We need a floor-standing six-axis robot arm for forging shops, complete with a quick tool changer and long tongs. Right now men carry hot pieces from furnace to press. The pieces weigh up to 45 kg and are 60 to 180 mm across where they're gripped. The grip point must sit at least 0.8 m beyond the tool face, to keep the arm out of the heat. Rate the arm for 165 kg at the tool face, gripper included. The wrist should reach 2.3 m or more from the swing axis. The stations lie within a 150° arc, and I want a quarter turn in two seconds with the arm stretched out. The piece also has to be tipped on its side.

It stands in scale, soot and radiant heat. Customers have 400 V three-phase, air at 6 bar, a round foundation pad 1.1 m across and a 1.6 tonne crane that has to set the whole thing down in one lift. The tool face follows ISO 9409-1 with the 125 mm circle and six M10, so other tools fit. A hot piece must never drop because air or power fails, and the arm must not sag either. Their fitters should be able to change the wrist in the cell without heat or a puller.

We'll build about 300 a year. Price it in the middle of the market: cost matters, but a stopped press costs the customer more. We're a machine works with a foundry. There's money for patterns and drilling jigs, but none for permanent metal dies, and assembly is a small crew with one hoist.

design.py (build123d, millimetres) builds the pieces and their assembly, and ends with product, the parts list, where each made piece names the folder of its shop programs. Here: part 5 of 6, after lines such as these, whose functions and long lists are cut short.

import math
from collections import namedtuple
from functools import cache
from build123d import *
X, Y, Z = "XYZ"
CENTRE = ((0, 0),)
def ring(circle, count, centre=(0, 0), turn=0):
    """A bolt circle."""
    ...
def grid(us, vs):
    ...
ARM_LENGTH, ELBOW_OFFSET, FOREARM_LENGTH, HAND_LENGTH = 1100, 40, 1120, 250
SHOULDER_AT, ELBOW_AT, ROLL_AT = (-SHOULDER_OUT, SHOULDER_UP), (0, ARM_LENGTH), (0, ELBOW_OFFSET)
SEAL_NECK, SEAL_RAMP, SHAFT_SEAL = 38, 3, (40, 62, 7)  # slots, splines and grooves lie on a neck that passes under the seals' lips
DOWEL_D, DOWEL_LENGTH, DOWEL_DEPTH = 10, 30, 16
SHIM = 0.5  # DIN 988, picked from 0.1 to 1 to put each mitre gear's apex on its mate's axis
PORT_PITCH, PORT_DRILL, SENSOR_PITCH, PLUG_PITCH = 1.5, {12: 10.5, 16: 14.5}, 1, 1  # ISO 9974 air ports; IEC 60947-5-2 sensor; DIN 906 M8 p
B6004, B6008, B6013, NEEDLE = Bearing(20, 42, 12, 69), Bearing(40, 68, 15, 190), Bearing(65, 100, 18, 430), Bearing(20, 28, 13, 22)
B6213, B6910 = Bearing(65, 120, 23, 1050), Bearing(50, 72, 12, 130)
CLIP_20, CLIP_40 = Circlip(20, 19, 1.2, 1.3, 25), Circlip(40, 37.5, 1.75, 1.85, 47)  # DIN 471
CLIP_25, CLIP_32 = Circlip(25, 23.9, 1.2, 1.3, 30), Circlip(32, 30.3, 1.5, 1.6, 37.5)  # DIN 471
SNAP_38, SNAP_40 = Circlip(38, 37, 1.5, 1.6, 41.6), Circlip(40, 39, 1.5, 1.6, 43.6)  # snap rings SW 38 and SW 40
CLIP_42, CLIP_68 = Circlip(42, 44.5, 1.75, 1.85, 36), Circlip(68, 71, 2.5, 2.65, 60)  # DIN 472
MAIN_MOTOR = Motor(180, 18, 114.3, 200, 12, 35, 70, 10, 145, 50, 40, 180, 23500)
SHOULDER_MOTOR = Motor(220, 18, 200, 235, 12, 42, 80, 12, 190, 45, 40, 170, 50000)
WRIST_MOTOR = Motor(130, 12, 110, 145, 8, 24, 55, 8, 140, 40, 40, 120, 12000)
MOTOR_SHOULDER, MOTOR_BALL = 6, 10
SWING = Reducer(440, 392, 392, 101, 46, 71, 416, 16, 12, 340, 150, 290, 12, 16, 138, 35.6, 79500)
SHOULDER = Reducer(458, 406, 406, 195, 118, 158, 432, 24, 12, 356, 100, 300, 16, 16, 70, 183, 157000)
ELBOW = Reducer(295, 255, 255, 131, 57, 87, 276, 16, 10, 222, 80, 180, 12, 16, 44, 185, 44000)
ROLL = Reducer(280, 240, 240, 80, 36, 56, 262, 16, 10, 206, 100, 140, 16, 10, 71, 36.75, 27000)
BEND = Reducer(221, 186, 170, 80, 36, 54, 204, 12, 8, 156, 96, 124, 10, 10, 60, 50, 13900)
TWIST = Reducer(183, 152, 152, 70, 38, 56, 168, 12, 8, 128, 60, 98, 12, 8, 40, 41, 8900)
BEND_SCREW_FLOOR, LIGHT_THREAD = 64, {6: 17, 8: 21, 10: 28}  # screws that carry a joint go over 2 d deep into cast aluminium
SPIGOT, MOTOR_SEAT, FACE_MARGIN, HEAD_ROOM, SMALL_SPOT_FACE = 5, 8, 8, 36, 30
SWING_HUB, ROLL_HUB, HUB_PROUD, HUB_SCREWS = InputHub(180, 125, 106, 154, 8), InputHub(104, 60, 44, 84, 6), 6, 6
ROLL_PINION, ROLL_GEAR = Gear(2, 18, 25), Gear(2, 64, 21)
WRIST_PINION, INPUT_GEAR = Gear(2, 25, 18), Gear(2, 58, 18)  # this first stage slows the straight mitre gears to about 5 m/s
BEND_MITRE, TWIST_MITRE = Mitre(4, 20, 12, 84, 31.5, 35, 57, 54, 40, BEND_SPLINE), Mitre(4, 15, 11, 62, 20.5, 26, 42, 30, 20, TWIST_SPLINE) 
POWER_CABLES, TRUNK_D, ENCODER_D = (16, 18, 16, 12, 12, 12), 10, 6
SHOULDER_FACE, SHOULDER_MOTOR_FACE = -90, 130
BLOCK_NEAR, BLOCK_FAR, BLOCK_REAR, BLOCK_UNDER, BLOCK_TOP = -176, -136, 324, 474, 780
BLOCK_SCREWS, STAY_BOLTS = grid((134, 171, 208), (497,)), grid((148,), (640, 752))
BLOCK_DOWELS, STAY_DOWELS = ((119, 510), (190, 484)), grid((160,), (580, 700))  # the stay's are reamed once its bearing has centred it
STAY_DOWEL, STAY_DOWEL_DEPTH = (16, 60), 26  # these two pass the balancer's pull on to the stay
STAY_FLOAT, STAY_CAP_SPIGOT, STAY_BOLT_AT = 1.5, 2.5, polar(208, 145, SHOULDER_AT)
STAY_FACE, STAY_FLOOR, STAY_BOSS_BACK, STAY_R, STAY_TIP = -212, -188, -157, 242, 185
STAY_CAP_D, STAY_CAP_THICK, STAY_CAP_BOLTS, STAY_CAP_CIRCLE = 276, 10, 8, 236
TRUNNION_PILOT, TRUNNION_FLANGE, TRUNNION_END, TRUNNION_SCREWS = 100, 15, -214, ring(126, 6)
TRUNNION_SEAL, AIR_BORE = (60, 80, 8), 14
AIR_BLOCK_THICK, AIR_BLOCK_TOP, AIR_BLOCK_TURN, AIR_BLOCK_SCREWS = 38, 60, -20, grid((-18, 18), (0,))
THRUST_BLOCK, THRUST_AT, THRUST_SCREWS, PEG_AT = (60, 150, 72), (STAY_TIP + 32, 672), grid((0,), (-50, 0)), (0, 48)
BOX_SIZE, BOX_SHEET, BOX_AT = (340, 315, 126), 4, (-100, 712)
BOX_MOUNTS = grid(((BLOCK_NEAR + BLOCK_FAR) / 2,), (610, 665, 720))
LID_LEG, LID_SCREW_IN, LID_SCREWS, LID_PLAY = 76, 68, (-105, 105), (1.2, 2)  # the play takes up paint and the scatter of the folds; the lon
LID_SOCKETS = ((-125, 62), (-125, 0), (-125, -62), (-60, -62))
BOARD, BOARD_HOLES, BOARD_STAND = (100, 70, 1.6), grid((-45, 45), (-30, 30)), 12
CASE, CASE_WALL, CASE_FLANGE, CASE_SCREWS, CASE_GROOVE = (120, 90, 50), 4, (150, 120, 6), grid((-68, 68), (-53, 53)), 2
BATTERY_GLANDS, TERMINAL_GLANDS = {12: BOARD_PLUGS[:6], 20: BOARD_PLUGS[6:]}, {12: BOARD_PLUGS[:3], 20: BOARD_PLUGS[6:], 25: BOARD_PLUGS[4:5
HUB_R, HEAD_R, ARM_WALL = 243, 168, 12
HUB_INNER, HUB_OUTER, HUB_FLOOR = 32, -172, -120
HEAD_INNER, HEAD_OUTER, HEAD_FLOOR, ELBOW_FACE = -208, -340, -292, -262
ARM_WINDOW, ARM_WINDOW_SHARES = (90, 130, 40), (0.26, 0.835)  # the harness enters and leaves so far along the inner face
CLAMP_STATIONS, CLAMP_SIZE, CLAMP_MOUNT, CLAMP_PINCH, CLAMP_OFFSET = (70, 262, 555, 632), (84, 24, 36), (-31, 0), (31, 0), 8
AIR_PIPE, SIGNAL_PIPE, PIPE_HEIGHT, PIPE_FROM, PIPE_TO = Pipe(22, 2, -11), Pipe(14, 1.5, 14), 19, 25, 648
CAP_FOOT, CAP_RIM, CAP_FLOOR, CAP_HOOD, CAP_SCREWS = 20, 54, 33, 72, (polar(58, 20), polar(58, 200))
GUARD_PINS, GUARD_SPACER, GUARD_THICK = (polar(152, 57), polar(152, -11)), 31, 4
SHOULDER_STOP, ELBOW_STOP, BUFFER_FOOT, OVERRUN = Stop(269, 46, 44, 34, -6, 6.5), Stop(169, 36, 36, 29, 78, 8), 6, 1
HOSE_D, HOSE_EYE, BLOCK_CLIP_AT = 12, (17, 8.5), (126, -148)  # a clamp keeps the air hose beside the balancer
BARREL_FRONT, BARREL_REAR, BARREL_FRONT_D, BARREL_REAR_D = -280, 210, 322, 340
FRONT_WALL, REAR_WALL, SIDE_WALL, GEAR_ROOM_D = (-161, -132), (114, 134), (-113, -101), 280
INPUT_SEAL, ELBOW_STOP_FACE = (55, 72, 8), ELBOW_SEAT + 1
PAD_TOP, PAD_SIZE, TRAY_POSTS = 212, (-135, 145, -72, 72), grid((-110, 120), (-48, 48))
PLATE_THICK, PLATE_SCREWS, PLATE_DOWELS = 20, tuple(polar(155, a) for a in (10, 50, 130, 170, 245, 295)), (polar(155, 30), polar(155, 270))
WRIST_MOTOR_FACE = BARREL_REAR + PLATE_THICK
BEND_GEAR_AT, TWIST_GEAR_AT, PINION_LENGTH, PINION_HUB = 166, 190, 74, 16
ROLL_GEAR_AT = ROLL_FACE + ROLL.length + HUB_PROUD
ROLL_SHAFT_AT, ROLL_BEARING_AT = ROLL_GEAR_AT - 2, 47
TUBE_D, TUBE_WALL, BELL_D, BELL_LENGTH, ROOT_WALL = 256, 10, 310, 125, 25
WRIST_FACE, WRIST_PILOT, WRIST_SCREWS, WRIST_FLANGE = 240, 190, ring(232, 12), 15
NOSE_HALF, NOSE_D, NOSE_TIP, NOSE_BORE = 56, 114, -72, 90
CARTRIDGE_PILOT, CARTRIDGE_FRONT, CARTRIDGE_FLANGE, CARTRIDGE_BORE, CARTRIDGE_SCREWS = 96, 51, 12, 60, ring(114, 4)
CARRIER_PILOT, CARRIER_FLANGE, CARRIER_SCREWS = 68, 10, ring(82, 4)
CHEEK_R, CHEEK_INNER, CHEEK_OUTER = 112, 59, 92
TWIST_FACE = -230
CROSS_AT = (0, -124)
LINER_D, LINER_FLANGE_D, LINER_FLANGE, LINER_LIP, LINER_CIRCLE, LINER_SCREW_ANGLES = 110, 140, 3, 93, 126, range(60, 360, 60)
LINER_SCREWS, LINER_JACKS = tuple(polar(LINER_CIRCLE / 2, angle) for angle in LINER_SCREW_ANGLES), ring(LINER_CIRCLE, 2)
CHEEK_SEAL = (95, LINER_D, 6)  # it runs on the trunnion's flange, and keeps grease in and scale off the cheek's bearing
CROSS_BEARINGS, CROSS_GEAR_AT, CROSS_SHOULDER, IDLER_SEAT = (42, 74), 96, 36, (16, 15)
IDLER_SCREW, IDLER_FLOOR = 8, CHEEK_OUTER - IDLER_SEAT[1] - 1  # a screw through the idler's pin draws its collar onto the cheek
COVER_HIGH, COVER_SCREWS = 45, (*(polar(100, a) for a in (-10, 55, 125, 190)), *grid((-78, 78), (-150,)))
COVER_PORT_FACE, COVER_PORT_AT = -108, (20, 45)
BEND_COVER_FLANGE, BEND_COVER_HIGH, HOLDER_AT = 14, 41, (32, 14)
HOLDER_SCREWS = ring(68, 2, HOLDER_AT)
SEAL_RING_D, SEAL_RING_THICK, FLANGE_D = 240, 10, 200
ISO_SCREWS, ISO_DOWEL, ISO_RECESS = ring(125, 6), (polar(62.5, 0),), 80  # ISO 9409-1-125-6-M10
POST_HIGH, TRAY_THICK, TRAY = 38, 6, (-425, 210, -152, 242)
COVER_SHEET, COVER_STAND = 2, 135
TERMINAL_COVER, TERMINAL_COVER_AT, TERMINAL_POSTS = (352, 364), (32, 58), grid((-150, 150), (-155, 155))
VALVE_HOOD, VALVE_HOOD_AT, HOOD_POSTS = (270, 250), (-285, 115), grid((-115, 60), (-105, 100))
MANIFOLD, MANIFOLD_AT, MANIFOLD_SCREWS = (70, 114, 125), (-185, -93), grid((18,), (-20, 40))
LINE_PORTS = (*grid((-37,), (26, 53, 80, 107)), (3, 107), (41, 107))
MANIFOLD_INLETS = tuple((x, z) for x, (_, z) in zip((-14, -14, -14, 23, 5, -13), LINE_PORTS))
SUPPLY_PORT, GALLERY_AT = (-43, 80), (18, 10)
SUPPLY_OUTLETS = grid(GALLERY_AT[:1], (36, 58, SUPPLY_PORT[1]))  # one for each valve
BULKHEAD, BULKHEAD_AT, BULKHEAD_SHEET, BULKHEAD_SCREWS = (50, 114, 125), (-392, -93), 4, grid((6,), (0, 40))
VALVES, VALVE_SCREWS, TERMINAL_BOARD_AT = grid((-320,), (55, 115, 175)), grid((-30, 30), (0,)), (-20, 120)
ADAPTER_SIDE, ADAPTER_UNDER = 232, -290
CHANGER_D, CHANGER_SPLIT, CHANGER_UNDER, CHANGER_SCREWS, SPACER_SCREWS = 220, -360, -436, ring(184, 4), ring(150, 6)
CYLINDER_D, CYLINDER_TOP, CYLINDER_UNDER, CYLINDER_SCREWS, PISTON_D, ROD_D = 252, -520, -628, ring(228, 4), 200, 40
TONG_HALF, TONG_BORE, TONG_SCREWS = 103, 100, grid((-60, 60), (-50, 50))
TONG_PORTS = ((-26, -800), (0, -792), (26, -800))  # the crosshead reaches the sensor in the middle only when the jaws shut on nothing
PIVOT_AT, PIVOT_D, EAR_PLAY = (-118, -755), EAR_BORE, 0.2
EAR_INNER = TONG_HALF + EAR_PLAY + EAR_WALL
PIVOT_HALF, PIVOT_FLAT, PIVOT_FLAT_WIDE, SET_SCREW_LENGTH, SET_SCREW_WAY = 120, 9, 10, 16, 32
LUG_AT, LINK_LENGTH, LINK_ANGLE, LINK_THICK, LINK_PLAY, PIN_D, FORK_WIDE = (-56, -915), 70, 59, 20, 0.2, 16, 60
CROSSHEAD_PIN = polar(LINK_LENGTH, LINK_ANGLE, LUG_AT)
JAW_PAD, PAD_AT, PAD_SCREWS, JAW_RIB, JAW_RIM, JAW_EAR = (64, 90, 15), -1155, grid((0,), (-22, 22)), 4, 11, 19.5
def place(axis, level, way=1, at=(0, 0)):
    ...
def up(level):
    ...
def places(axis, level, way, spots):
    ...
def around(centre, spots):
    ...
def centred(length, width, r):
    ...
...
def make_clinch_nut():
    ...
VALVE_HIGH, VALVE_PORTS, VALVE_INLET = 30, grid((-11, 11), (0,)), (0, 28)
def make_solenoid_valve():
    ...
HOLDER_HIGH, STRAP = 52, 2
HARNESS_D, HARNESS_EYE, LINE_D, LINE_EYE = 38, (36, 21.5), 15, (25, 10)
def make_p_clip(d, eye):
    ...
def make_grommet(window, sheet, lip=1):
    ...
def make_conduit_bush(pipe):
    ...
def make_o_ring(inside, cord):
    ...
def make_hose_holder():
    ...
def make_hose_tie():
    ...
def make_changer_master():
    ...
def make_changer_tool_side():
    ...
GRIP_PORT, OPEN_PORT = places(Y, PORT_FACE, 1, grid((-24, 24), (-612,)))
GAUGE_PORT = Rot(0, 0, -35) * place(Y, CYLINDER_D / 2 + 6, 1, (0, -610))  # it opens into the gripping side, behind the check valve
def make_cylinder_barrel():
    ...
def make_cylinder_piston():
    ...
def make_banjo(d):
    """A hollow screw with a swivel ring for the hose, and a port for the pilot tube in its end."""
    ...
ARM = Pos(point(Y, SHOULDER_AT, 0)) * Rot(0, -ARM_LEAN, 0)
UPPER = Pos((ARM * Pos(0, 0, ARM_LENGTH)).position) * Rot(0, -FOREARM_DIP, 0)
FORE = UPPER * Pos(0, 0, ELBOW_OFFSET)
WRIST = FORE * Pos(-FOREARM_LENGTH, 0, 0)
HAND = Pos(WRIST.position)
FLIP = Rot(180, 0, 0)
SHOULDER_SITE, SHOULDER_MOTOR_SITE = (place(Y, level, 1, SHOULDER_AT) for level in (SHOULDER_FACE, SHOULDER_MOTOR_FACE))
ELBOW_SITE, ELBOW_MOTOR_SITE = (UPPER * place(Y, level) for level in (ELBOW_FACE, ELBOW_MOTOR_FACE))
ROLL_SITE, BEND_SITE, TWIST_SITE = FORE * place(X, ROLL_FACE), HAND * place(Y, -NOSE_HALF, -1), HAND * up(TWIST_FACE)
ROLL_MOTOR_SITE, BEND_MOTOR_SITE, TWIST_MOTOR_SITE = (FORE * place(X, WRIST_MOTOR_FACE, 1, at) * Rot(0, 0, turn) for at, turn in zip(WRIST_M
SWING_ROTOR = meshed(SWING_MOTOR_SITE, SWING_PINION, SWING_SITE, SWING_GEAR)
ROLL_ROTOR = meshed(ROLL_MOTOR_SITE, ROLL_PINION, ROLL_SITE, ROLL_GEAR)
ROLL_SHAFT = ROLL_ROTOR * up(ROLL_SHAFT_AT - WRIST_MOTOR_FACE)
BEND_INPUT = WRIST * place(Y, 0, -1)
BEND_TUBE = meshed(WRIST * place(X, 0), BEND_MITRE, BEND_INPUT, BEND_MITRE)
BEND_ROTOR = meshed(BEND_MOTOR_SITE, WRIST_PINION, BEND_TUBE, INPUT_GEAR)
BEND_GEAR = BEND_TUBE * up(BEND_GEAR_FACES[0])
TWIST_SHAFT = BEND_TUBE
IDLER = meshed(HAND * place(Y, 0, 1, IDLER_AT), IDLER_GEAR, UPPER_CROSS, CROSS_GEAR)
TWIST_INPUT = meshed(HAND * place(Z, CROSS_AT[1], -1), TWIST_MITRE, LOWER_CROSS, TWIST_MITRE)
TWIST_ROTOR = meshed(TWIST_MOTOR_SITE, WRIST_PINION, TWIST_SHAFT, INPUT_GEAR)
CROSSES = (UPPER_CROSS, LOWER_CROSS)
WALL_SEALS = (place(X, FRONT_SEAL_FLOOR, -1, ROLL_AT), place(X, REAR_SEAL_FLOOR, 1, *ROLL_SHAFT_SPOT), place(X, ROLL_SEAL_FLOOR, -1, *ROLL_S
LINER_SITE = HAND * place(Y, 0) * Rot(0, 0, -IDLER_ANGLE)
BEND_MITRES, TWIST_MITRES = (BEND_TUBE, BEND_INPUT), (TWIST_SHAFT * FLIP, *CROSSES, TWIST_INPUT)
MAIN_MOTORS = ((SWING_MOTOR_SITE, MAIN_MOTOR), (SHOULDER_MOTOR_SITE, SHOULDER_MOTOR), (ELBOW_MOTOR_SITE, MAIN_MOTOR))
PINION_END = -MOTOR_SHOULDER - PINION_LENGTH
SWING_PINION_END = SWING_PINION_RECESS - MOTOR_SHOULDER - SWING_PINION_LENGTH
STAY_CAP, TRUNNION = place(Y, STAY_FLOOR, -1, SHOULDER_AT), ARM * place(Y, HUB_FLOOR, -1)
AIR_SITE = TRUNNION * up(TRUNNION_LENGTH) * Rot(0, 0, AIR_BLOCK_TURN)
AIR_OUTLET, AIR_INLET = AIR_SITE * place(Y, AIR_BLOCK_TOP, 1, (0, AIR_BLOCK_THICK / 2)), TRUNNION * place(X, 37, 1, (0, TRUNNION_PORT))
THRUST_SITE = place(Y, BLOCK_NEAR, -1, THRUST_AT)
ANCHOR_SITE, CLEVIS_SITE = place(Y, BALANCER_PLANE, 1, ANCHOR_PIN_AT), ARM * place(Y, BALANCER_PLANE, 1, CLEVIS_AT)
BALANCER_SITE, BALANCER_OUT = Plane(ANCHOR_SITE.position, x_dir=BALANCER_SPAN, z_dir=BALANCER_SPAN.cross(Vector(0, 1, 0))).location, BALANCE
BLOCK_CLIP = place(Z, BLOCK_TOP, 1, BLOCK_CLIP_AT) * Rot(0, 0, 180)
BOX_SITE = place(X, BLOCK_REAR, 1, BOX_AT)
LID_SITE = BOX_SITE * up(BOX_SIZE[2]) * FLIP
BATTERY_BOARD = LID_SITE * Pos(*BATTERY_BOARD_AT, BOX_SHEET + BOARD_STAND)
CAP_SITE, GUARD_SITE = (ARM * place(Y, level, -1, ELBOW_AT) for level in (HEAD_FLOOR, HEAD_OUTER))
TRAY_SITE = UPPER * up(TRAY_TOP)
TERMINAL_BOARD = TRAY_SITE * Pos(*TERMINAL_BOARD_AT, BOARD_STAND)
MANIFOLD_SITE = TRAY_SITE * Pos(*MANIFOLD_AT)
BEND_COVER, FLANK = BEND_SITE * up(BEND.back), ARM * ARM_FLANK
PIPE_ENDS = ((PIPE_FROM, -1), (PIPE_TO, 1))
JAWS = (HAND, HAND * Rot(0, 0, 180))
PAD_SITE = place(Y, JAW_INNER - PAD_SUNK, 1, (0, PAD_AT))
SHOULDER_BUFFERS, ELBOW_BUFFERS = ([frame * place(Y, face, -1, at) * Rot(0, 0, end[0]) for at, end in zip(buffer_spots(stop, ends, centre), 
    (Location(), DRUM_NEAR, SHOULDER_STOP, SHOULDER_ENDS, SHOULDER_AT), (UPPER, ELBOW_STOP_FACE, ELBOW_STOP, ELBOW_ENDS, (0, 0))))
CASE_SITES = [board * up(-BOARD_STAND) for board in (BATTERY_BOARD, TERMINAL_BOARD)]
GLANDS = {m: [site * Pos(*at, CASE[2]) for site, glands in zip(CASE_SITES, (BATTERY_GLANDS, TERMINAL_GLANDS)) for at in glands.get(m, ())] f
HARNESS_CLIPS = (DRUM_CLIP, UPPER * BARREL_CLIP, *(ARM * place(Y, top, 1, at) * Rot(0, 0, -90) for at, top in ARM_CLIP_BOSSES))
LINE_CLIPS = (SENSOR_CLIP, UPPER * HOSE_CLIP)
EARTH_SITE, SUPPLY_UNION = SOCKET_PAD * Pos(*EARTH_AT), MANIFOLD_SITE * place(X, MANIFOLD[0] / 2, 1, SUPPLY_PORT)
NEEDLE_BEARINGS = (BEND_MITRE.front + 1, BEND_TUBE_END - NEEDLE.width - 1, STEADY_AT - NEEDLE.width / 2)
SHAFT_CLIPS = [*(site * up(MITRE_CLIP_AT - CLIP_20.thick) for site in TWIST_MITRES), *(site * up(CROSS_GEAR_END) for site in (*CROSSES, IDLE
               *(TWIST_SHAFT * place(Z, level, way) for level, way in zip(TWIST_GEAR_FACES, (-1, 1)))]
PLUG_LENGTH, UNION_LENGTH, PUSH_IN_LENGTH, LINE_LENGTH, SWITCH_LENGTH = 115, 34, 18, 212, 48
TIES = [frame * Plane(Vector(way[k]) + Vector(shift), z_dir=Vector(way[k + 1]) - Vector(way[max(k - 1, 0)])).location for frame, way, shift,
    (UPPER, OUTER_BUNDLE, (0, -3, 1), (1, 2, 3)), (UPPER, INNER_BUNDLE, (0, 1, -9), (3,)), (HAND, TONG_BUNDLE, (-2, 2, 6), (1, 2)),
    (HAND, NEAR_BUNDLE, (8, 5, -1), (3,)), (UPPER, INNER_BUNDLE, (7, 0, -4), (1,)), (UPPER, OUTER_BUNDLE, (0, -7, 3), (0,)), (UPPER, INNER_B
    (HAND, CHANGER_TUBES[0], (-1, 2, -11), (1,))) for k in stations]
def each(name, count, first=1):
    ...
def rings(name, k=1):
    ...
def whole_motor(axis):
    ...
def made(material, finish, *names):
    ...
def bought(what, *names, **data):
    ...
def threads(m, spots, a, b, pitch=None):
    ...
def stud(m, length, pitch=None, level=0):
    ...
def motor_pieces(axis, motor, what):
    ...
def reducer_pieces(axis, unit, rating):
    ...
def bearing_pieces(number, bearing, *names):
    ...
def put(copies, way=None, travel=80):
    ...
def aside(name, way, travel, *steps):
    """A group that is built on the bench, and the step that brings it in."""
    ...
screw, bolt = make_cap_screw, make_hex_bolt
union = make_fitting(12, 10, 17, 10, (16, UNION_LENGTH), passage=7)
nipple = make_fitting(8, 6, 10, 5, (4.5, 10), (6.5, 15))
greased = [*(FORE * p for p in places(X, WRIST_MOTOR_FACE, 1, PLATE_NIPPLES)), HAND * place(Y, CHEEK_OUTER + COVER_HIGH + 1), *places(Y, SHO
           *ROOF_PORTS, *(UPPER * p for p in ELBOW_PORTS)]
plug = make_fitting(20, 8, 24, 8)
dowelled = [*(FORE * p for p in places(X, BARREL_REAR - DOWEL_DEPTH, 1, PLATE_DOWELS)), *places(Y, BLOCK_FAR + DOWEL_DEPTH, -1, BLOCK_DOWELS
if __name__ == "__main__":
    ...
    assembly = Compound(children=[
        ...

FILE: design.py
        SWING_ROTOR * up(-MOTOR_SHOULDER - SWING_PINION_LENGTH) * make_swing_pinion(),  # Swing pinion-1
        SWING_ROTOR * place(Z, SWING_PINION_END, -1) * make_washer(13, 42, 4),  # Swing pinion washer-1
        SWING_ROTOR * place(Z, SWING_PINION_END - 4, -1) * screw(12, 25),  # Swing pinion screw-1
        *[site * p * screw(12, 35) for site, motor in MAIN_MOTORS for p in places(Z, motor.flange, 1, ring(motor.circle, 4))],  # Main motor screw

        ARM * place(Y, SHOULDER_FACE) * make_reducer_output(SHOULDER),  # Shoulder reducer output-1
        SHOULDER_SITE * make_reducer_case(SHOULDER),  # Shoulder reducer case-1
        SHOULDER_SITE * make_reducer_input(SHOULDER),  # Shoulder reducer input-1
        SHOULDER_SITE * make_reducer_seal(SHOULDER),  # Shoulder reducer seal-1
        SHOULDER_SITE * make_reducer_o_ring(SHOULDER),  # Shoulder reducer O-ring-1
        *[SHOULDER_SITE * p * screw(12, 60) for p in places(Z, SHOULDER.front, -1, ring(SHOULDER.case_circle, SHOULDER.case_count))],  # Shoulder case screw
        *[ARM * p * screw(16, 55) for p in places(Y, HUB_FLOOR, -1, ring(SHOULDER.circle, SHOULDER.count))],  # Shoulder output screw
        SHOULDER_MOTOR_SITE * make_stator(SHOULDER_MOTOR),  # Shoulder stator-1
        SHOULDER_MOTOR_SITE * make_brake(SHOULDER_MOTOR),  # Shoulder brake-1
        SHOULDER_MOTOR_SITE * make_encoder(SHOULDER_MOTOR),  # Shoulder encoder-1
        *[SHOULDER_MOTOR_SITE * p * make_ball_cage(SHOULDER_MOTOR) for p in motor_bearings(SHOULDER_MOTOR)],  # Shoulder ball cage
        SHOULDER_MOTOR_SITE * make_rotor(SHOULDER_MOTOR),  # Shoulder rotor-1
        *[p * make_stop_buffer(SHOULDER_STOP) for p in SHOULDER_BUFFERS],  # Shoulder buffer
        *[p * up(BUFFER_FOOT) * screw(8, 20) for p in SHOULDER_BUFFERS],  # Shoulder buffer screw
        *[p * make_stop_buffer(ELBOW_STOP) for p in ELBOW_BUFFERS],  # Elbow buffer
        *[p * up(BUFFER_FOOT) * screw(8, 20) for p in ELBOW_BUFFERS],  # Elbow buffer screw

        Location() * make_rear_block(),  # Rear block-1
        *[p * screw(16, 65) for p in places(Y, BLOCK_NEAR, -1, BLOCK_SCREWS)],  # Rear block screw
        Location() * make_stay(),  # Stay-1
        *[p * screw(20, 65) for p in places(Y, STAY_FACE + 2, -1, STAY_BOLTS)],  # Stay screw
        *[p * make_pin(*STAY_DOWEL) for p in places(Y, BLOCK_NEAR + STAY_DOWEL_DEPTH, -1, STAY_DOWELS)],  # Stay dowel
        place(Y, STAY_FACE, -1, STAY_BOLT_AT) * bolt(12, 20),  # Blanking bolt-2
        STAY_CAP * up(-STAY_BEARING_BACK) * make_inner_ring(B6213),  # Stay bearing inner ring-1
        STAY_CAP * up(-STAY_BEARING_BACK) * make_outer_ring(B6213),  # Stay bearing outer ring-1
        STAY_CAP * make_stay_cap(),  # Stay cap-1
        STAY_CAP * place(Z, 1 + TRUNNION_SEAL[2], -1) * make_shaft_seal(*TRUNNION_SEAL),  # Trunnion seal-1
        *[STAY_CAP * p * bolt(12, 30) for p in places(Z, STAY_CAP_THICK, 1, ring(STAY_CAP_CIRCLE, STAY_CAP_BOLTS))],  # Stay cap bolt
        THRUST_SITE * make_thrust_block(),  # Thrust block-1
        *[THRUST_SITE * p * screw(12, 70) for p in places(Z, THRUST_BLOCK[2] - 20, 1, THRUST_SCREWS)],  # Thrust block screw
        THRUST_SITE * Pos(*PEG_AT, THRUST_BLOCK[2]) * make_fitting(10, 15, 32, 8, (32, 28), (24, 44), (14, 54)),  # Bumper-1
        THRUST_SITE * place(Y, THRUST_BLOCK[1] / 2, 1, (0, THRUST_BLOCK[2] / 2)) * make_dome_buffer(),  # Dome buffer-1
        BOX_SITE * make_rear_box(),  # Rear box-1
        *[p * screw(12, 25) for p in places(X, BLOCK_REAR + BOX_SHEET, 1, BOX_MOUNTS)],  # Rear box screw
        BOX_SITE * place(Y, BOX_SIZE[1] / 2, 1, BOX_VENT_AT) * make_fitting(20, 8, 60, 6, (28, 22)),  # Box breather-1
        BOX_SITE * make_grommet(BOX_WINDOW, BOX_SHEET),  # Box grommet-1
        *[p * make_p_clip(HARNESS_D, HARNESS_EYE) for p in HARNESS_CLIPS],  # Harness clamp
        *[p * make_p_clip(LINE_D, LINE_EYE) for p in LINE_CLIPS],  # Line clamp
        BLOCK_CLIP * make_p_clip(HOSE_D, HOSE_EYE),  # Air hose clamp-1
        *[p * up(STRAP) * screw(8, 12) for p in (*HARNESS_CLIPS, *LINE_CLIPS, BLOCK_CLIP)],  # Harness screw
        LID_SITE * make_rear_lid(),  # Rear lid-1
        *[LID_SITE * p * make_clinch_nut() for way in (-1, 1) for p in places(X, way * (LID_SIZE[0] / 2 - BOX_SHEET), -way, LID_NUTS)],  # Clinch nut
        *[BOX_SITE * p * screw(10, 16) for way in (-1, 1) for p in places(X, way * BOX_SIZE[0] / 2, way, grid(LID_SCREWS, (LID_SCREW_IN,)))],  # Lid screw
        *[BOX_SITE * p * make_fitting(20, 10, 36, 10, (34, 45), (46, 95), (34, PLUG_LENGTH)) for p in places(Z, BOX_SIZE[2], 1, LID_SOCKETS)],  # Service coupling
        *[BOX_SITE * p * make_nut(20, 24, 3) for p in (*places(Z, BOX_SIZE[2] - BOX_SHEET, -1, LID_SOCKETS), place(Y, BOX_SIZE[1] / 2 - BOX_SHEET, -1, BOX_VENT_AT))],  # Lock nut
        BATTERY_BOARD * make_battery_board(),  # Battery board-1
        TERMINAL_BOARD * make_terminal_board(),  # Terminal board-1
        *[site * p * make_standoff(3, 5.5, BOARD_STAND, BOX_SHEET) for site in (BATTERY_BOARD, TERMINAL_BOARD) for p in places(Z, -BOARD_STAND, 1, BOARD_HOLES)],  # Board standoff
        *[site * p * screw(3, 6) for site in (BATTERY_BOARD, TERMINAL_BOARD) for p in places(Z, BOARD[2], 1, BOARD_HOLES)],  # Board screw
        *[site * make_case_gasket() for site in CASE_SITES],  # Case gasket
        CASE_SITES[0] * make_board_case(BATTERY_GLANDS),  # Battery case-1
        CASE_SITES[1] * make_board_case(TERMINAL_GLANDS),  # Terminal case-1
        *[site * p * screw(4, 12) for site in CASE_SITES for p in places(Z, CASE_FLANGE[2], 1, CASE_SCREWS)],  # Board case screw
        *[p * make_gland(12, ENCODER_D) for p in GLANDS[12]],  # Small gland
        *[p * make_gland(20, TRUNK_D) for p in GLANDS[20]],  # Trunk gland
        *[p * make_gland(25, LINE_D) for p in GLANDS[25]],  # Sensor gland

        ARM * make_lower_arm(),  # Lower arm-1
        *[ARM * p * up(0.4 - ARM_WALL) * make_grommet(centred(*ARM_WINDOW), ARM_WALL, 3) for p in ARM_WINDOWS],  # Arm grommet
        TRUNNION * make_shoulder_trunnion(),  # Shoulder trunnion-1
        *[TRUNNION * p * screw(10, 30) for p in places(Z, TRUNNION_FLANGE, 1, TRUNNION_SCREWS)],  # Shoulder trunnion screw
        AIR_SITE * make_air_block(),  # Air block-1
        AIR_SITE * up(0.8) * make_o_ring(14, 2),  # Air block O-ring-1
        *[AIR_SITE * p * screw(8, 50) for p in places(Z, AIR_BLOCK_THICK, 1, AIR_BLOCK_SCREWS)],  # Air block screw
        *[p * union for p in (AIR_INLET, AIR_OUTLET, *(HAND * q for q in places(X, TONG_HALF, 1, TONG_PORTS[::2])))],  # Hose union
        *[ARM * p * make_pipe_clamp() for p in CLAMP_SITES],  # Pipe clamp
        *[ARM * p * Pos(*CLAMP_MOUNT, CLAMP_SIZE[2]) * screw(6, 45) for p in CLAMP_SITES],  # Pipe clamp screw
        *[ARM * p * Pos(*CLAMP_PINCH, CLAMP_SIZE[2]) * screw(6, 30) for p in CLAMP_SITES],  # Pinch screw
        FLANK * place(Y, PIPE_FROM, 1, (AIR_PIPE.across, PIPE_HEIGHT)) * make_air_conduit(),  # Air conduit-1
        FLANK * place(Y, PIPE_FROM, 1, (SIGNAL_PIPE.across, PIPE_HEIGHT)) * make_signal_conduit(),  # Signal conduit-1
        *[FLANK * place(Y, *end, (AIR_PIPE.across, PIPE_HEIGHT)) * make_conduit_bush(AIR_PIPE) for end in PIPE_ENDS],  # Air conduit bush
        *[FLANK * place(Y, *end, (SIGNAL_PIPE.across, PIPE_HEIGHT)) * make_conduit_bush(SIGNAL_PIPE) for end in PIPE_ENDS],  # Signal conduit bush
        CAP_SITE * up(-12) * make_pin(ELBOW.spigot, 10),  # Elbow sealing cap-1
        CAP_SITE * make_elbow_cap(),  # Elbow cap-1
        *[CAP_SITE * p * screw(8, 45) for p in places(Z, CAP_FLOOR, 1, CAP_SCREWS)],  # Elbow cap screw
        *[GUARD_SITE * p * make_guard_spacer() for p in places(Z, 0, 1, GUARD_PINS)],  # Guard spacer
        GUARD_SITE * up(GUARD_SPACER) * make_hose_guard(),  # Hose guard-1
        *[GUARD_SITE * p * screw(10, 50) for p in places(Z, GUARD_SPACER + GUARD_THICK, 1, GUARD_PINS)],  # Guard screw

        BALANCER_SITE * make_balancer_barrel(),  # Balancer barrel-1
        BALANCER_SITE * Pos(-BALANCER_OUT, 0, 0) * make_balancer_rod(),  # Balancer rod-1
        ANCHOR_SITE * make_anchor_pin(),  # Anchor pin-1
        ANCHOR_SITE * place(Z, ANCHOR_CLIP_AT, -1) * make_circlip(CLIP_32),  # Anchor circlip-1
        CLEVIS_SITE * make_clevis_pin(),  # Clevis pin-1
        *[p * make_circlip(CLIP_25) for p in (CLEVIS_SITE * up(CLEVIS_CLIP_AT), ANCHOR_SITE * up(EYE_CLIP_AT))],  # Eye circlip

        ARM * place(Y, ELBOW_FACE, 1, ELBOW_AT) * make_reducer_output(ELBOW),  # Elbow reducer output-1
        ELBOW_SITE * make_reducer_case(ELBOW),  # Elbow reducer case-1
        ELBOW_SITE * make_reducer_input(ELBOW),  # Elbow reducer input-1
        ELBOW_SITE * make_reducer_seal(ELBOW),  # Elbow reducer seal-1
        ELBOW_SITE * make_reducer_o_ring(ELBOW),  # Elbow reducer O-ring-1
        *[ELBOW_SITE * p * screw(10, 55) for p in places(Z, ELBOW.front, -1, ring(ELBOW.case_circle, ELBOW.case_count))],  # Elbow case screw
        *[CAP_SITE * p * screw(16, 55) for p in places(Z, 0, 1, ring(ELBOW.circle, ELBOW.count))],  # Elbow output screw
        UPPER * make_elbow_housing(),  # Elbow housing-1
        UPPER * place(Y, SIDE_WALL[0] + INPUT_SEAL[2], -1) * make_shaft_seal(*INPUT_SEAL),  # Elbow input seal-1
        *[UPPER * p * make_shaft_seal(*SHAFT_SEAL) for p in WALL_SEALS],  # Wall seal
        *[UPPER * p * make_set_screw(8, 8) for level, way in ((FRONT_WALL[0], -1), (REAR_WALL[1], 1)) for p in places(X, level, way, TIE_HOLES)],  # Wall plug
        ELBOW_MOTOR_SITE * make_stator(MAIN_MOTOR),  # Elbow stator-1
        ELBOW_MOTOR_SITE * make_brake(MAIN_MOTOR),  # Elbow brake-1
        ELBOW_MOTOR_SITE * make_encoder(MAIN_MOTOR),  # Elbow encoder-1
        *[ELBOW_MOTOR_SITE * p * make_ball_cage(MAIN_MOTOR) for p in motor_bearings(MAIN_MOTOR)],  # Elbow ball cage
        ELBOW_MOTOR_SITE * make_rotor(MAIN_MOTOR),  # Elbow rotor-1

        FORE * place(X, BARREL_REAR) * make_motor_plate(),  # Motor plate-1
        *[FORE * p * screw(10, 35) for p in places(X, WRIST_MOTOR_FACE, 1, PLATE_SCREWS)],  # Motor plate screw
        *[p * make_pin(DOWEL_D, DOWEL_LENGTH) for p in dowelled],  # Dowel
        *[p * nipple for p in greased],  # Grease nipple
        ROLL_MOTOR_SITE * make_stator(WRIST_MOTOR),  # Roll stator-1
        ROLL_MOTOR_SITE * make_brake(WRIST_MOTOR),  # Roll brake-1
        ROLL_MOTOR_SITE * make_encoder(WRIST_MOTOR),  # Roll encoder-1
        *[ROLL_MOTOR_SITE * p * make_ball_cage(WRIST_MOTOR) for p in motor_bearings(WRIST_MOTOR)],  # Roll ball cage
        ROLL_ROTOR * make_rotor(WRIST_MOTOR),  # Roll rotor-1
        BEND_MOTOR_SITE * make_stator(WRIST_MOTOR),  # Bend stator-1
        BEND_MOTOR_SITE * make_brake(WRIST_MOTOR),  # Bend brake-1
        BEND_MOTOR_SITE * make_encoder(WRIST_MOTOR),  # Bend encoder-1
        *[BEND_MOTOR_SITE * p * make_ball_cage(WRIST_MOTOR) for p in motor_bearings(WRIST_MOTOR)],  # Bend ball cage
        BEND_ROTOR * make_rotor(WRIST_MOTOR),  # Bend rotor-1
        TWIST_MOTOR_SITE * make_stator(WRIST_MOTOR),  # Twist stator-1
        TWIST_MOTOR_SITE * make_brake(WRIST_MOTOR),  # Twist brake-1
        TWIST_MOTOR_SITE * make_encoder(WRIST_MOTOR),  # Twist encoder-1
        *[TWIST_MOTOR_SITE * p * make_ball_cage(WRIST_MOTOR) for p in motor_bearings(WRIST_MOTOR)],  # Twist ball cage
        TWIST_ROTOR * make_rotor(WRIST_MOTOR),  # Twist rotor-1
        *[FORE * p * screw(8, 25) for p in places(X, WRIST_MOTOR_FACE + WRIST_MOTOR.flange, 1, WRIST_MOTOR_SCREWS)],  # Wrist motor screw
        *[p * make_wrist_pinion() for p in (BEND_ROTOR * up(PINION_END), TWIST_ROTOR * up(-MOTOR_SHOULDER) * FLIP)],  # Wrist pinion
        *[p * place(Z, PINION_END, -1) * make_washer(9, 34, 4) for p in (BEND_ROTOR, TWIST_ROTOR)],  # Wrist pinion washer
        *[p * place(Z, PINION_END - 4, -1) * screw(8, 45) for p in (BEND_ROTOR, TWIST_ROTOR)],  # Wrist pinion screw
        ROLL_SHAFT * make_roll_pinion_shaft(),  # Roll pinion shaft-1
        ROLL_SHAFT * place(Z, ROLL_BEARING_AT, -1) * make_circlip(CLIP_68),  # Roll bearing circlip-1
        ROLL_SHAFT * up(ROLL_BEARING_AT) * make_inner_ring(B6008),  # Roll shaft bearing inner ring-1
        ROLL_SHAFT * up(ROLL_BEARING_AT) * make_outer_ring(B6008),  # Roll shaft bearing outer ring-1
        *[ROLL_SHAFT * up(ROLL_BEARING_AT + level) * make_circlip(CLIP_40) for level in (-CLIP_40.thick, B6008.width)],  # Roll shaft circlip
        FORE * place(X, ROLL_GEAR_AT) * make_roll_gear(),  # Roll gear-1
        *[FORE * p * screw(6, 30) for p in places(X, ROLL_GEAR_AT + ROLL_GEAR.width, 1, ring(ROLL_HUB.circle, HUB_SCREWS))],  # Roll gear screw
        ROLL_SITE * make_reducer_output(ROLL),  # Roll reducer output-1
        ROLL_SITE * make_reducer_case(ROLL),  # Roll reducer case-1
        ROLL_SITE * make_reducer_input(ROLL),  # Roll reducer input-1
        ROLL_SITE * make_reducer_seal(ROLL),  # Roll reducer seal-1
        ROLL_SITE * make_reducer_o_ring(ROLL),  # Roll reducer O-ring-1

        *[ROLL_SITE * p * screw(10, 45) for p in places(Z, ROLL.front, -1, ring(ROLL.case_circle, ROLL.case_count))],  # Roll case screw
        ROLL_SITE * FLIP * make_forearm(),  # Forearm-1
        *[ROLL_SITE * p * make_washered_screw(10, 45) for p in places(Z, -ROOT_WALL, -1, ring(ROLL.circle, ROLL.count))],  # Roll output screw
        ROLL_SITE * up(2 - ROOT_WALL) * make_shaft_seal(BEND_MITRE.bore, ROLL.spigot, 10),  # Forearm seal-1
        ROLL_SITE * FLIP * FOREARM_VENT * make_fitting(16, 10, 22, 8),  # Forearm plug-1

        WRIST * make_wrist_body(),  # Wrist body-1
        *[WRIST * p * screw(10, 40) for p in places(X, WRIST_FACE - WRIST_FLANGE, -1, WRIST_SCREWS)],  # Wrist screw
        WRIST * place(X, 0) * make_tube_cartridge(),  # Tube cartridge-1
        WRIST * place(X, WRIST_FACE + SPIGOT + CARTRIDGE_FLANGE, -1) * make_shaft_seal(*SHAFT_SEAL),  # Cartridge seal-1
        *[WRIST * p * screw(8, 25) for p in places(X, WRIST_FACE + SPIGOT + CARTRIDGE_FLANGE, 1, CARTRIDGE_SCREWS)],  # Cartridge screw
        WRIST * place(X, BEND_MITRE.back, -1) * make_circlip(CLIP_68),  # Cartridge circlip-1
        BEND_TUBE * make_bend_tube(),  # Bend tube-1
        *[BEND_TUBE * up(level) * make_inner_ring(B6008) for level in TUBE_BEARINGS],  # Tube bearing inner ring
        *[BEND_TUBE * up(level) * make_outer_ring(B6008) for level in TUBE_BEARINGS],  # Tube bearing outer ring
        *[BEND_TUBE * up(level) * make_needle_cup() for level in NEEDLE_BEARINGS],  # Needle cup
        *[BEND_TUBE * up(level + 1.05) * make_washer(NEEDLE.bore + 0.05, race(NEEDLE, 0.5) - 0.05, NEEDLE.width - 2.1) for level in NEEDLE_BEARINGS],  # Needle cage
        BEND_TUBE * up(TUBE_CLIP_AT) * make_circlip(SNAP_40),  # Tube circlip-1
        BEND_GEAR * up(INPUT_GEAR.width) * make_circlip(SNAP_38),  # Bend gear circlip-1
        BEND_GEAR * make_bend_input_gear(),  # Bend input gear-1
        BEND_GEAR * up(TAIL_BEARING_AT) * make_inner_ring(B6910),  # Tail bearing inner ring-1
        BEND_GEAR * up(TAIL_BEARING_AT) * make_outer_ring(B6910),  # Tail bearing outer ring-1
        *[p * make_bend_mitre_gear() for p in BEND_MITRES],  # Bend mitre gear
        *[p * up(BEND_MITRE.back - SHIM) * make_washer(BEND_MITRE.bore + 0.1, 50, SHIM) for p in BEND_MITRES],  # Bend shim
        TWIST_SHAFT * make_twist_shaft(),  # Twist shaft-1
        TWIST_SHAFT * up(FOREARM_LENGTH + TWIST_GEAR_AT) * make_twist_input_gear(),  # Twist input gear-1
        TWIST_SHAFT * up(TWIST_SHAFT_START) * make_inner_ring(B6004),  # Nose bearing inner ring-1
        TWIST_SHAFT * up(TWIST_SHAFT_START) * make_outer_ring(B6004),  # Nose bearing outer ring-1
        TWIST_SHAFT * place(Z, TWIST_SHAFT_START, -1) * make_washer(6.4, 25, 2),  # Nose washer-1
        TWIST_SHAFT * place(Z, TWIST_SHAFT_START - 2, -1) * screw(6, 12),  # Nose screw-1
        WRIST * place(X, NOSE_TIP + 1) * make_pin(B6004.outside, 7),  # Nose cap-1
        *[p * make_twist_mitre_gear() for p in TWIST_MITRES],  # Twist mitre gear
        *[p * up(level) * make_washer(TWIST_MITRE.bore + 0.1, 28, SHIM) for p in TWIST_MITRES for level in (MITRE_CLIP_AT, TWIST_MITRE.back - SHIM)],  # Twist shim
        *[p * make_circlip(CLIP_42) for p in (*(q * up(CROSS_CLIP_AT) for q in CROSSES), WRIST * place(X, TWIST_SHAFT_START, -1))],  # Bore circlip
        WRIST * place(Y, 0) * make_wrist_trunnion(),  # Wrist trunnion-1
        *[WRIST * p * screw(6, 20) for p in places(Y, NOSE_HALF + CARRIER_FLANGE, 1, CARRIER_SCREWS)],  # Wrist trunnion screw
        HAND * place(Y, CHEEK_INNER) * make_shaft_seal(*CHEEK_SEAL),  # Cheek seal-1
        HAND * place(Y, CHEEK_OUTER, -1) * make_inner_ring(B6013),  # Cheek bearing inner ring-1
        HAND * place(Y, CHEEK_OUTER, -1) * make_outer_ring(B6013),  # Cheek bearing outer ring-1
        LINER_SITE * make_cheek_liner(),  # Cheek liner-1
        *[LINER_SITE * p * screw(6, 16) for p in places(Z, CHEEK_OUTER + LINER_FLANGE, 1, LINER_SCREWS)],  # Liner screw
        *[p * make_cross_shaft() for p in CROSSES],  # Cross shaft
        *[p * up(level) * make_inner_ring(B6004) for p in CROSSES for level in CROSS_BEARINGS],  # Cross bearing inner ring
        *[p * up(level) * make_outer_ring(B6004) for p in CROSSES for level in CROSS_BEARINGS],  # Cross bearing outer ring
        *[p * make_cross_gear() for p in CROSSES],  # Cross gear
        *[p * make_circlip(CLIP_20) for p in SHAFT_CLIPS],  # Shaft circlip
        IDLER * make_idler_pin(),  # Idler pin-1
        IDLER * up(CROSS_ENDS[1]) * screw(IDLER_SCREW, 55),  # Idler screw-1
        IDLER * make_idler_gear(),  # Idler gear-1
        IDLER * up(CROSS_GEAR_END - B6004.width) * make_inner_ring(B6004),  # Idler bearing inner ring-1
        IDLER * up(CROSS_GEAR_END - B6004.width) * make_outer_ring(B6004),  # Idler bearing outer ring-1
        HAND * make_tilt_housing(),  # Tilt housing-1
        HAND * Pos(0, CHEEK_OUTER) * make_gear_cover(),  # Gear cover-1
        *[HAND * p * screw(6, 55) for p in places(Y, CHEEK_OUTER + COVER_HIGH - 5, 1, COVER_SCREWS)],  # Gear cover screw
        HAND * Pos(0, CHEEK_OUTER) * place(X, COVER_PORT_FACE, -1, COVER_PORT_AT) * make_fitting(8, 8, 13, 6, (11, 30), (6.5, 38)),  # Long nipple-1
        HAND * HAND_PORTS[0] * make_flush_nipple(),  # Flush nipple-1
        HAND * HAND_PORTS[1] * make_fitting(8, 8, 13, 5),  # Drain plug-1
        BEND_INPUT * up(NOSE_HALF) * make_reducer_output(BEND),  # Bend reducer output-1
        BEND_SITE * make_reducer_case(BEND),  # Bend reducer case-1
        BEND_INPUT * up(NOSE_HALF) * make_reducer_input(BEND),  # Bend reducer input-1
        BEND_SITE * make_reducer_seal(BEND),  # Bend reducer seal-1
        BEND_SITE * make_reducer_o_ring(BEND),  # Bend reducer O-ring-1
        *[BEND_INPUT * p * screw(10, 80) for p in places(Z, NOSE_HALF + BEND_SCREW_FLOOR, 1, ring(BEND.circle, BEND.count))],  # Bend output screw
        BEND_COVER * make_bend_cover(),  # Bend cover-1
        *[BEND_COVER * p * screw(8, 50) for p in places(Z, BEND_COVER_FLANGE, 1, ring(BEND.case_circle, BEND.case_count))],  # Bend case screw
        BEND_COVER * up(BEND_COVER_HIGH) * plug,  # Grease plug-1
        BEND_COVER * up(BEND_COVER_HIGH) * make_hose_holder(),  # Hose holder-1
        *[BEND_COVER * p * screw(6, 60) for p in places(Z, BEND_COVER_HIGH + HOLDER_HIGH, 1, HOLDER_SCREWS)],  # Hose holder screw
        TWIST_SITE * make_reducer_output(TWIST),  # Twist reducer output-1
        TWIST_SITE * make_reducer_case(TWIST),  # Twist reducer case-1
        TWIST_INPUT * up(CROSS_AT[1] - TWIST_FACE) * FLIP * make_reducer_input(TWIST),  # Twist reducer input-1
        TWIST_SITE * make_reducer_seal(TWIST),  # Twist reducer seal-1
        TWIST_SITE * make_reducer_o_ring(TWIST),  # Twist reducer O-ring-1
        TWIST_SITE * up(TWIST.front) * make_clamp_ring(),  # Clamp ring-1
        *[TWIST_SITE * p * screw(8, 45) for p in places(Z, TWIST.front - SEAL_RING_THICK, -1, ring(TWIST.case_circle, TWIST.case_count))],  # Twist case screw
        HAND * up(-HAND_LENGTH) * make_tool_flange(),  # Tool flange-1
        TWIST_SITE * up(-SPIGOT - 7) * make_pin(TWIST.spigot, 7),  # Flange sealing cap-1
        *[HAND * p * screw(8, 25) for p in places(Z, FLANGE_SCREW_FLOOR - HAND_LENGTH, -1, ring(TWIST.circle, TWIST.count))],  # Twist output screw

        *[UPPER * p * make_tray_post() for p in places(Z, PAD_TOP, 1, TRAY_POSTS)],  # Tray post
        TRAY_SITE * up(-TRAY_THICK) * make_valve_tray(),  # Valve tray-1
        TRAY_SITE * up(-TRAY_THICK) * make_grommet(TRAY_WINDOW, TRAY_THICK),  # Tray grommet-1
        *[TRAY_SITE * p * screw(12, 60) for p in places(Z, 0, 1, TRAY_POSTS)],  # Tray screw
        *[TRAY_SITE * p * make_standoff(6, 10, COVER_STAND, 6) for p in places(Z, 0, 1, COVER_POSTS)],  # Cover standoff
        TRAY_SITE * place(Z, COVER_STAND + COVER_SHEET, -1, TERMINAL_COVER_AT) * make_terminal_cover(),  # Terminal cover-1
        TRAY_SITE * place(Z, COVER_STAND + COVER_SHEET, -1, VALVE_HOOD_AT) * make_valve_hood(),  # Valve hood-1
        *[TRAY_SITE * p * screw(6, 12) for p in places(Z, COVER_STAND + COVER_SHEET, 1, COVER_POSTS)],  # Cover screw
        *[TRAY_SITE * p * make_solenoid_valve() for p in places(Z, 0, 1, VALVES)],  # Solenoid valve
        *[TRAY_SITE * p * screw(4, 35) for p in places(Z, VALVE_HIGH, 1, VALVE_MOUNTS)],  # Valve screw
        MANIFOLD_SITE * make_manifold(),  # Manifold-1
        SUPPLY_UNION * make_fitting(12, 10, 19, 22, (16, UNION_LENGTH), passage=7),  # Supply check valve-1
        *[MANIFOLD_SITE * p * screw(8, 20) for p in places(Z, -TRAY_THICK, -1, MANIFOLD_SCREWS)],  # Manifold screw
        *[MANIFOLD_SITE * p * make_fitting(12, 7, 15, 6, (14, PUSH_IN_LENGTH), passage=6) for p in places(Y, MANIFOLD[1] / 2, 1, MANIFOLD_INLETS + SUPPLY_OUTLETS)],  # Push-in fitting
        MANIFOLD_SITE * place(Z, 3, -1, GALLERY_AT) * make_set_screw(12, 12),  # Gallery plug-1
        *[MANIFOLD_SITE * p * make_fitting(12, 9, 22, 14, (16, 40), (23, 62), (18, 120), (23, 165), (16, LINE_LENGTH), passage=7) for p in places(X, -MANIFOLD[0] / 2, -1, LINE_PORTS)],  # Line throttle
        TRAY_SITE * Pos(*BULKHEAD_AT) * make_bulkhead(),  # Bulkhead-1
        *[TRAY_SITE * p * screw(6, 10) for p in places(Z, BULKHEAD_SHEET, 1, around(BULKHEAD_AT, BULKHEAD_SCREWS))],  # Bulkhead screw
        *[p * make_hose_tie() for p in TIES],  # Hose tie

        HAND * make_adapter_plate(),  # Adapter plate-1
        HAND * Pos(*ISO_DOWEL[0], -HAND_LENGTH - DOWEL_DEPTH) * make_diamond_pin(),  # Diamond pin-1
        *[HAND * p * screw(10, 40) for p in places(Z, ADAPTER_UNDER + 15, -1, ISO_SCREWS)],  # Adapter screw
        HAND * make_changer_master(),  # Changer master-1
        HAND * make_changer_tool_side(),  # Changer tool side-1
        *[HAND * p * screw(12, 70) for p in places(Z, CHANGER_SPLIT + 18, -1, CHANGER_SCREWS)],  # Changer screw
        HAND * make_tool_spacer(),  # Tool spacer-1
        *[HAND * p * screw(12, 40) for p in places(Z, CHANGER_UNDER - 22, -1, SPACER_SCREWS)],  # Spacer screw
        HAND * make_cylinder_barrel(),  # Cylinder barrel-1
        HAND * make_cylinder_piston(),  # Cylinder piston-1
        HAND * GRIP_PORT * make_banjo(28),  # Grip check valve-1
        HAND * OPEN_PORT * make_banjo(22),  # Pilot tee-1
        HAND * GAUGE_PORT * make_fitting(12, 9, 24, 14, (22, SWITCH_LENGTH - 10), (10, SWITCH_LENGTH)),  # Pressure switch-1
        HAND * make_tong_plate(),  # Tong plate-1
        *[HAND * p * screw(12, 160) for p in places(Z, CYLINDER_SCREW_FLOOR, -1, CYLINDER_SCREWS)],  # Cylinder screw
        HAND * make_tong_body(),  # Tong body-1
        *[HAND * p * screw(12, 90) for p in places(Z, TONG_SCREW_FLOOR, -1, TONG_SCREWS)],  # Tong screw
        HAND * place(X, TONG_HALF, 1, TONG_PORTS[1]) * make_fitting(12, 71, 17, 4, (12, UNION_LENGTH)),  # Grip sensor-1
        HAND * up(CROSSHEAD_PIN[1]) * make_crosshead(),  # Crosshead-1
        *[p * place(X, -LINK_THICK / 2, 1, LUG_AT) * Rot(0, 0, LINK_ANGLE) * make_tong_link() for p in JAWS],  # Tong link
        *[p * place(X, -LINK_THICK / 2, 1, at) * make_link_bush() for p in JAWS for at in (CROSSHEAD_PIN, LUG_AT)],  # Link bush
        *[p * place(X, -FORK_WIDE / 2, 1, at) * make_pin(PIN_D, FORK_WIDE) for at in (CROSSHEAD_PIN, LUG_AT) for p in JAWS],  # Link pin
        *[p * make_jaw() for p in JAWS],  # Jaw
        *[p * place(X, way * EAR_INNER, -way, PIVOT_AT) * Rot(0, 0, 90 - 90 * way) * make_ear_bush() for p in JAWS for way in (-1, 1)],  # Ear bush
        *[p * place(X, 0, 1, PIVOT_AT) * make_pivot_pin() for p in JAWS],  # Pivot pin
        *[HAND * p * make_set_screw(8, SET_SCREW_LENGTH) for p in places(Z, PIVOT_AT[1] - PIVOT_FLAT - SET_SCREW_LENGTH, -1, SET_SCREWS)],  # Pivot set screw
        *[p * PAD_SITE * make_jaw_pad() for p in JAWS],  # Jaw pad
        *[p * PAD_SITE * q * screw(8, 16) for p in JAWS for q in places(Z, JAW_PAD[2] - 9, 1, PAD_SCREWS)],  # Pad screw
    ])

    PAINT, DARK_PAINT, TOOL_PAINT = "#85867c paint", "#55565a paint", "#756d66 paint"
    STEEL, BRASS = dict(material="steel", finish="zinc steel"), dict(material="brass", finish="nickel")
    SPRING, FKM = dict(material="spring steel", finish="blackened steel"), dict(material="rubber FKM", finish="black rubber")
    COMPOSITE = dict(material="mild steel strip with sintered bronze and PTFE lining", finish="tin-plated steel")
    CHANGER = "ball-lock robot tool changer, 300 kg, stays locked without air, with air and signal modules, locked and tool-present sensors and a tool-stand switch"
    CYLINDER = "compact air cylinder, bore 200, stroke 35, 6 bar, with a reed contact at the open end"
    BALANCER = ("nitrogen gas spring for robot counterbalance, pulling, bore 35, rod 16, stroke 275, with 0.28 L reservoir, filling valve, burst disc, scraper and sealed GE 25 eyes, "
                "12200 N at its charge of 160 bar")
    CAP_SCREWS_BY_SIZE = {
        "M3x6": ["Board"], "M3x8": ["Signal socket"], "M4x8": ["Power socket"], "M4x12": ["Board case"], "M4x35": ["Valve"], "M6x10": ["Bulkhead"], "M6x12": ["Socket plate", "Cover", "Nose"], "M6x16": ["Liner"],
        "M6x20": ["Wrist trunnion"], "M6x30": ["Roll gear", "Pinch"], "M6x45": ["Pipe clamp"], "M6x55": ["Gear cover"], "M6x60": ["Hose holder"], "M8x12": ["Harness"], "M8x16": ["Pad"],
        "M8x20": ["Manifold", "Swing buffer", "Shoulder buffer", "Elbow buffer"], "M8x25": ["Wrist motor", "Cartridge", "Twist output"], "M8x35": ["Swing gear"],
        "M8x45": ["Elbow cap", "Wrist pinion", "Twist case"], "M8x50": ["Air block", "Bend case"], "M8x55": ["Idler"], "M10x16": ["Lid"], "M10x30": ["Shoulder trunnion"],
        "M10x35": ["Motor plate"], "M10x40": ["Adapter", "Wrist"], "M10x45": ["Roll case"], "M10x50": ["Guard"], "M10x55": ["Elbow case"], "M10x80": ["Bend output"],
        "M12x25": ["Swing pinion", "Rear box"], "M12x35": ["Main motor"], "M12x40": ["Spacer"], "M12x45": ["Swing case"],
        "M12x60": ["Tray", "Shoulder case"], "M12x70": ["Thrust block", "Changer"], "M12x90": ["Tong"], "M12x160": ["Cylinder"], "M16x55": ["Shoulder output", "Elbow output"],
        "M16x60": ["Swing output"], "M16x65": ["Rear block"], "M20x65": ["Stay"]}
    ABOVE, BELOW, NEAR, FAR, BEHIND, AHEAD = (Vector(v) for v in ((0, 0, 1), (0, 0, -1), (0, -1, 0), (0, 1, 0), (1, 0, 0), (-1, 0, 0)))
    REAR, FRONT, TOP, OUT = UPPER.x_axis.direction, -UPPER.x_axis.direction, UPPER.z_axis.direction, SOCKET_PAD.z_axis.direction

    def cross_shaft_steps(k):
        return [put(f"Cross shaft-{k}"), put(rings("Cross bearing", 2 * k - 1), NEAR, 40), put(rings("Cross bearing", 2 * k), FAR, 50),
                put(f"Twist shim-{2 * k + 2}", NEAR, 40)]

    def pinion_steps(axis, k):
        return [*aside(f"{axis.lower()} motor", REAR, 120, put(whole_motor(axis)), put(f"Wrist pinion-{k}", FRONT), put(f"Wrist pinion washer-{k}", FRONT), put(f"Wrist pinion screw-{k}", FRONT)),
                put(each("Wrist motor screw", 4, 1 + 4 * k), REAR, 230)]

    def jaw_steps(k, side):
        across = JAWS[k - 1].x_axis.direction
        return [*aside(f"jaw {k}", side, 120, put(f"Jaw-{k}"), put(f"Ear bush-{2 * k - 1}", across, 30), put(f"Ear bush-{2 * k}", -across, 30),
                       put(f"Jaw pad-{k}", -side), put(each("Pad screw", 2, 2 * k - 1), -side)),
                put(f"Pivot pin-{k}", AHEAD, 260), put(f"Pivot set screw-{k}", BELOW), put(f"Link pin-{k + 2}", BEHIND, 160)]

    def link_steps(k):
        return aside(f"link {k}", BELOW, 80, put(f"Tong link-{k}"), put(each("Link bush", 2, 2 * k - 1), BEHIND))

    product = {
        "name": "six-axis industrial robot arm with foundry tongs",
        "yearly": 300,
        "pieces": {
            **made("cast iron", DARK_PAINT, "Plinth"),
            **made("ductile iron", DARK_PAINT, "Base"),
            **made("ductile iron", PAINT, "Turret", "Stay", "Lower arm", "Wrist body"),
            **made("aluminium A356", PAINT, "Elbow housing", "Forearm", "Tilt housing", "Gear cover"),  # the foundry heat-treats them to T6
            **made("aluminium A356", DARK_PAINT, "Elbow cap"),
            **made("cast steel", TOOL_PAINT, "Jaw"),
            **made("mild steel S235", PAINT, "Rear block", "Rear box", "Rear lid", "Thrust block"),
            **made("mild steel S235", DARK_PAINT, "Socket plate", "Hose guard", "Bulkhead"),
            **made("mild steel S235", "zinc steel", "Air conduit", "Signal conduit"),
            **made("aluminium 5052-H32", DARK_PAINT, "Valve tray", "Terminal cover", "Valve hood"),
            **made("aluminium 6061-T6", PAINT, "Stay cap", "Motor plate", "Bend cover", "Clamp ring", "Air block", "Pipe clamp"),
            **made("aluminium 6061-T6", "aluminium", "Tray post", "Guard spacer", "Tube cartridge"),
            **made("aluminium 6061-T6", TOOL_PAINT, "Manifold", "Adapter plate", "Tool spacer", "Tong plate", "Tong body"),
            **made("steel C45", "blackened steel", "Cable sleeve", "Shoulder trunnion", "Wrist trunnion", "Cheek liner", "Crosshead", "Tong link"),
            **made("alloy steel 42CrMo4", PAINT, "Tool flange"),
            **made("alloy steel 42CrMo4", "steel", "Bend tube", "Cross shaft", "Idler pin", "Roll pinion shaft"),
            **made("alloy steel 42CrMo4", "blackened steel", "Jaw pad", "Stop slider", "Anchor pin", "Clevis pin"),
            **made("hardened shaft steel", "ground steel", "Twist shaft", "Pivot pin"),
            **made("case-hardening steel 16MnCr5", "steel", "Swing gear", "Swing pinion", "Roll gear", "Wrist pinion", "Bend input gear", "Twist input gear",
                   "Bend mitre gear", "Twist mitre gear", "Cross gear", "Idler gear"),
            **made("FR4", "green plastic", "Battery board", "Terminal board"),
            **motor_pieces("Swing", MAIN_MOTOR, "4.4 kW, 28.4 N m, brake 24 V 72 N m"),
            **motor_pieces("Shoulder", SHOULDER_MOTOR, "11 kW, 70 N m, brake 24 V 100 N m"),
            **motor_pieces("Elbow", MAIN_MOTOR, "4.4 kW, 28.4 N m, brake 24 V 72 N m"),
            **{name: data for axis in ("Roll", "Bend", "Twist") for name, data in motor_pieces(axis, WRIST_MOTOR, "2.2 kW, 14 N m, brake 24 V 20 N m").items()},
            **reducer_pieces("Swing", SWING, "3136 N m, tilting moment 20000 N m, hollow"), **reducer_pieces("Shoulder", SHOULDER, "9000 N m, tilting moment 12700 N m"),
            **reducer_pieces("Elbow", ELBOW, "3724 N m, tilting moment 7050 N m"), **reducer_pieces("Roll", ROLL, "1470 N m, tilting moment 3600 N m, hollow"),
            **reducer_pieces("Bend", BEND, "1225 N m, tilting moment 2900 N m, splined input"), **reducer_pieces("Twist", TWIST, "600 N m, tilting moment 2000 N m, splined input"),
            **bearing_pieces("6213-2RS C3", B6213, "Stay bearing"), **bearing_pieces("6013-2RS C3", B6013, "Cheek bearing"),
            **bearing_pieces("6008-2RS", B6008, "Roll shaft bearing", "Tube bearing"),
            **bearing_pieces("6910-2RS", B6910, "Tail bearing"),
            **bearing_pieces("6004", B6004, "Nose bearing", "Cross bearing", "Idler bearing"),
            **bought("sealed needle roller bearing RNA 4902-2RS, 20 x 28 x 13, greased for life", "Needle cup", "Needle cage", material="bearing steel", finish="steel", grams=NEEDLE.grams / 2),
            **{f"{use} screw": {"bought": f"ISO4762 {size}"} for size, uses in CAP_SCREWS_BY_SIZE.items() for use in uses},
            **bought("ISO4017 M20x55", "Base bolt"), **bought("ISO4017 M12x30", "Stay cap bolt"), **bought("ISO4017 M12x20", "Blanking bolt"),
            **bought("socket screw plug DIN 906 M12 x 1.5", "Gallery plug", grams=8, threads=stud(12, 12, PORT_PITCH), **STEEL),
            **bought("socket screw plug DIN 906 M8 x 1, taper thread", "Wall plug", grams=2, threads=stud(8, 8, PLUG_PITCH), **STEEL),
            **bought("socket cap screw M10 x 45 with captive washer, ISO 10644", "Roll output screw", grams=42, threads=stud(10, 43), material="steel", finish="blackened steel"),
            **bought("ISO4017 M6x25", "Earth bolt"), **bought("ISO4032 M6", "Earth nut"), **bought("ISO2338 10x30", "Dowel"),
            **bought("serrated lock washer DIN 6798 A 6.4", "Earth washer", grams=0.4, **STEEL),
            **bought("bare ring terminal 10 mm2, M6", "Earth lug", material="copper", finish="tin", grams=3.6),
            **bought("hex lock nut M20x1.5, 24 across flats, 3 high", "Lock nut", grams=5.3, threads=threads(20, CENTRE, 0, 3, 1.5), **BRASS),
            **bought("shaft end washer 6.4 x 25 x 2", "Nose washer", grams=7, **STEEL),
            **bought("hardened diamond locating pin 10 x 30", "Diamond pin", material="bearing steel", finish="ground steel", grams=15),
            **bought("hardened dowel pin ISO 8734 16 x 60", "Link pin", "Stay dowel", material="bearing steel", finish="ground steel", grams=95),
            **bought("ISO4026 M8x16", "Pivot set screw"),
            **bought("flanged composite bush 20 x 23 x 16.5, flange 30", "Ear bush", grams=15.8, **COMPOSITE), **bought("wrapped composite bush 16 x 18 x 20", "Link bush", grams=8, **COMPOSITE),
            **bought("shaft end washer 13 x 42 x 4", "Swing pinion washer", grams=39, **STEEL),
            **bought("shaft end washer 9 x 34 x 4", "Wrist pinion washer", grams=26, **STEEL),
            **bought("circlip for a 20 mm shaft, 1.2 thick", "Shaft circlip", grams=1.3, **SPRING),
            **bought("circlip for a 25 mm shaft, 1.2 thick", "Eye circlip", grams=1.8, **SPRING), **bought("circlip for a 32 mm shaft, 1.5 thick", "Anchor circlip", grams=3.5, **SPRING),
            **bought("snap ring SW 40 for a shaft, 1.5 thick", "Tube circlip", grams=3.4, **SPRING),
            **bought("snap ring SW 38 for a shaft, 1.5 thick", "Bend gear circlip", grams=3.2, **SPRING),
            **bought("circlip for a 40 mm shaft, 1.75 thick", "Roll shaft circlip", grams=6, **SPRING),
            **bought("shim ring 20 x 28 x 0.5, DIN 988", "Twist shim", grams=1.2, **SPRING), **bought("shim ring 40 x 50 x 0.5, DIN 988", "Bend shim", grams=2.8, **SPRING),
            **bought("circlip for a 42 mm bore, 1.75 thick", "Bore circlip", grams=5.4, **SPRING),
            **bought("circlip for a 68 mm bore, 2.5 thick", "Cartridge circlip", "Roll bearing circlip", grams=16, **SPRING),
            **bought("rotary shaft seal 100 x 120 x 12, type A, FKM", "Sleeve seal", grams=70, **FKM),
            **bought("rotary shaft seal 60 x 80 x 8, type A, FKM", "Trunnion seal", grams=35, **FKM),
            **bought("rubber-covered sealing cap 42 x 7", "Nose cap", grams=14, **FKM),
            **bought("rubber-covered sealing cap 60 x 7", "Flange sealing cap", grams=28, **FKM),
            **bought("rubber-covered sealing cap 80 x 10", "Elbow sealing cap", grams=60, **FKM),
            **bought("rotary shaft seal 40 x 100 x 10, type A, FKM", "Forearm seal", grams=75, **FKM),
            **bought("rotary shaft seal 40 x 62 x 7, type A, FKM", "Wall seal", "Cartridge seal", grams=22, **FKM),
            **bought("rotary shaft seal 95 x 110 x 6, type A, FKM", "Cheek seal", grams=30, **FKM),
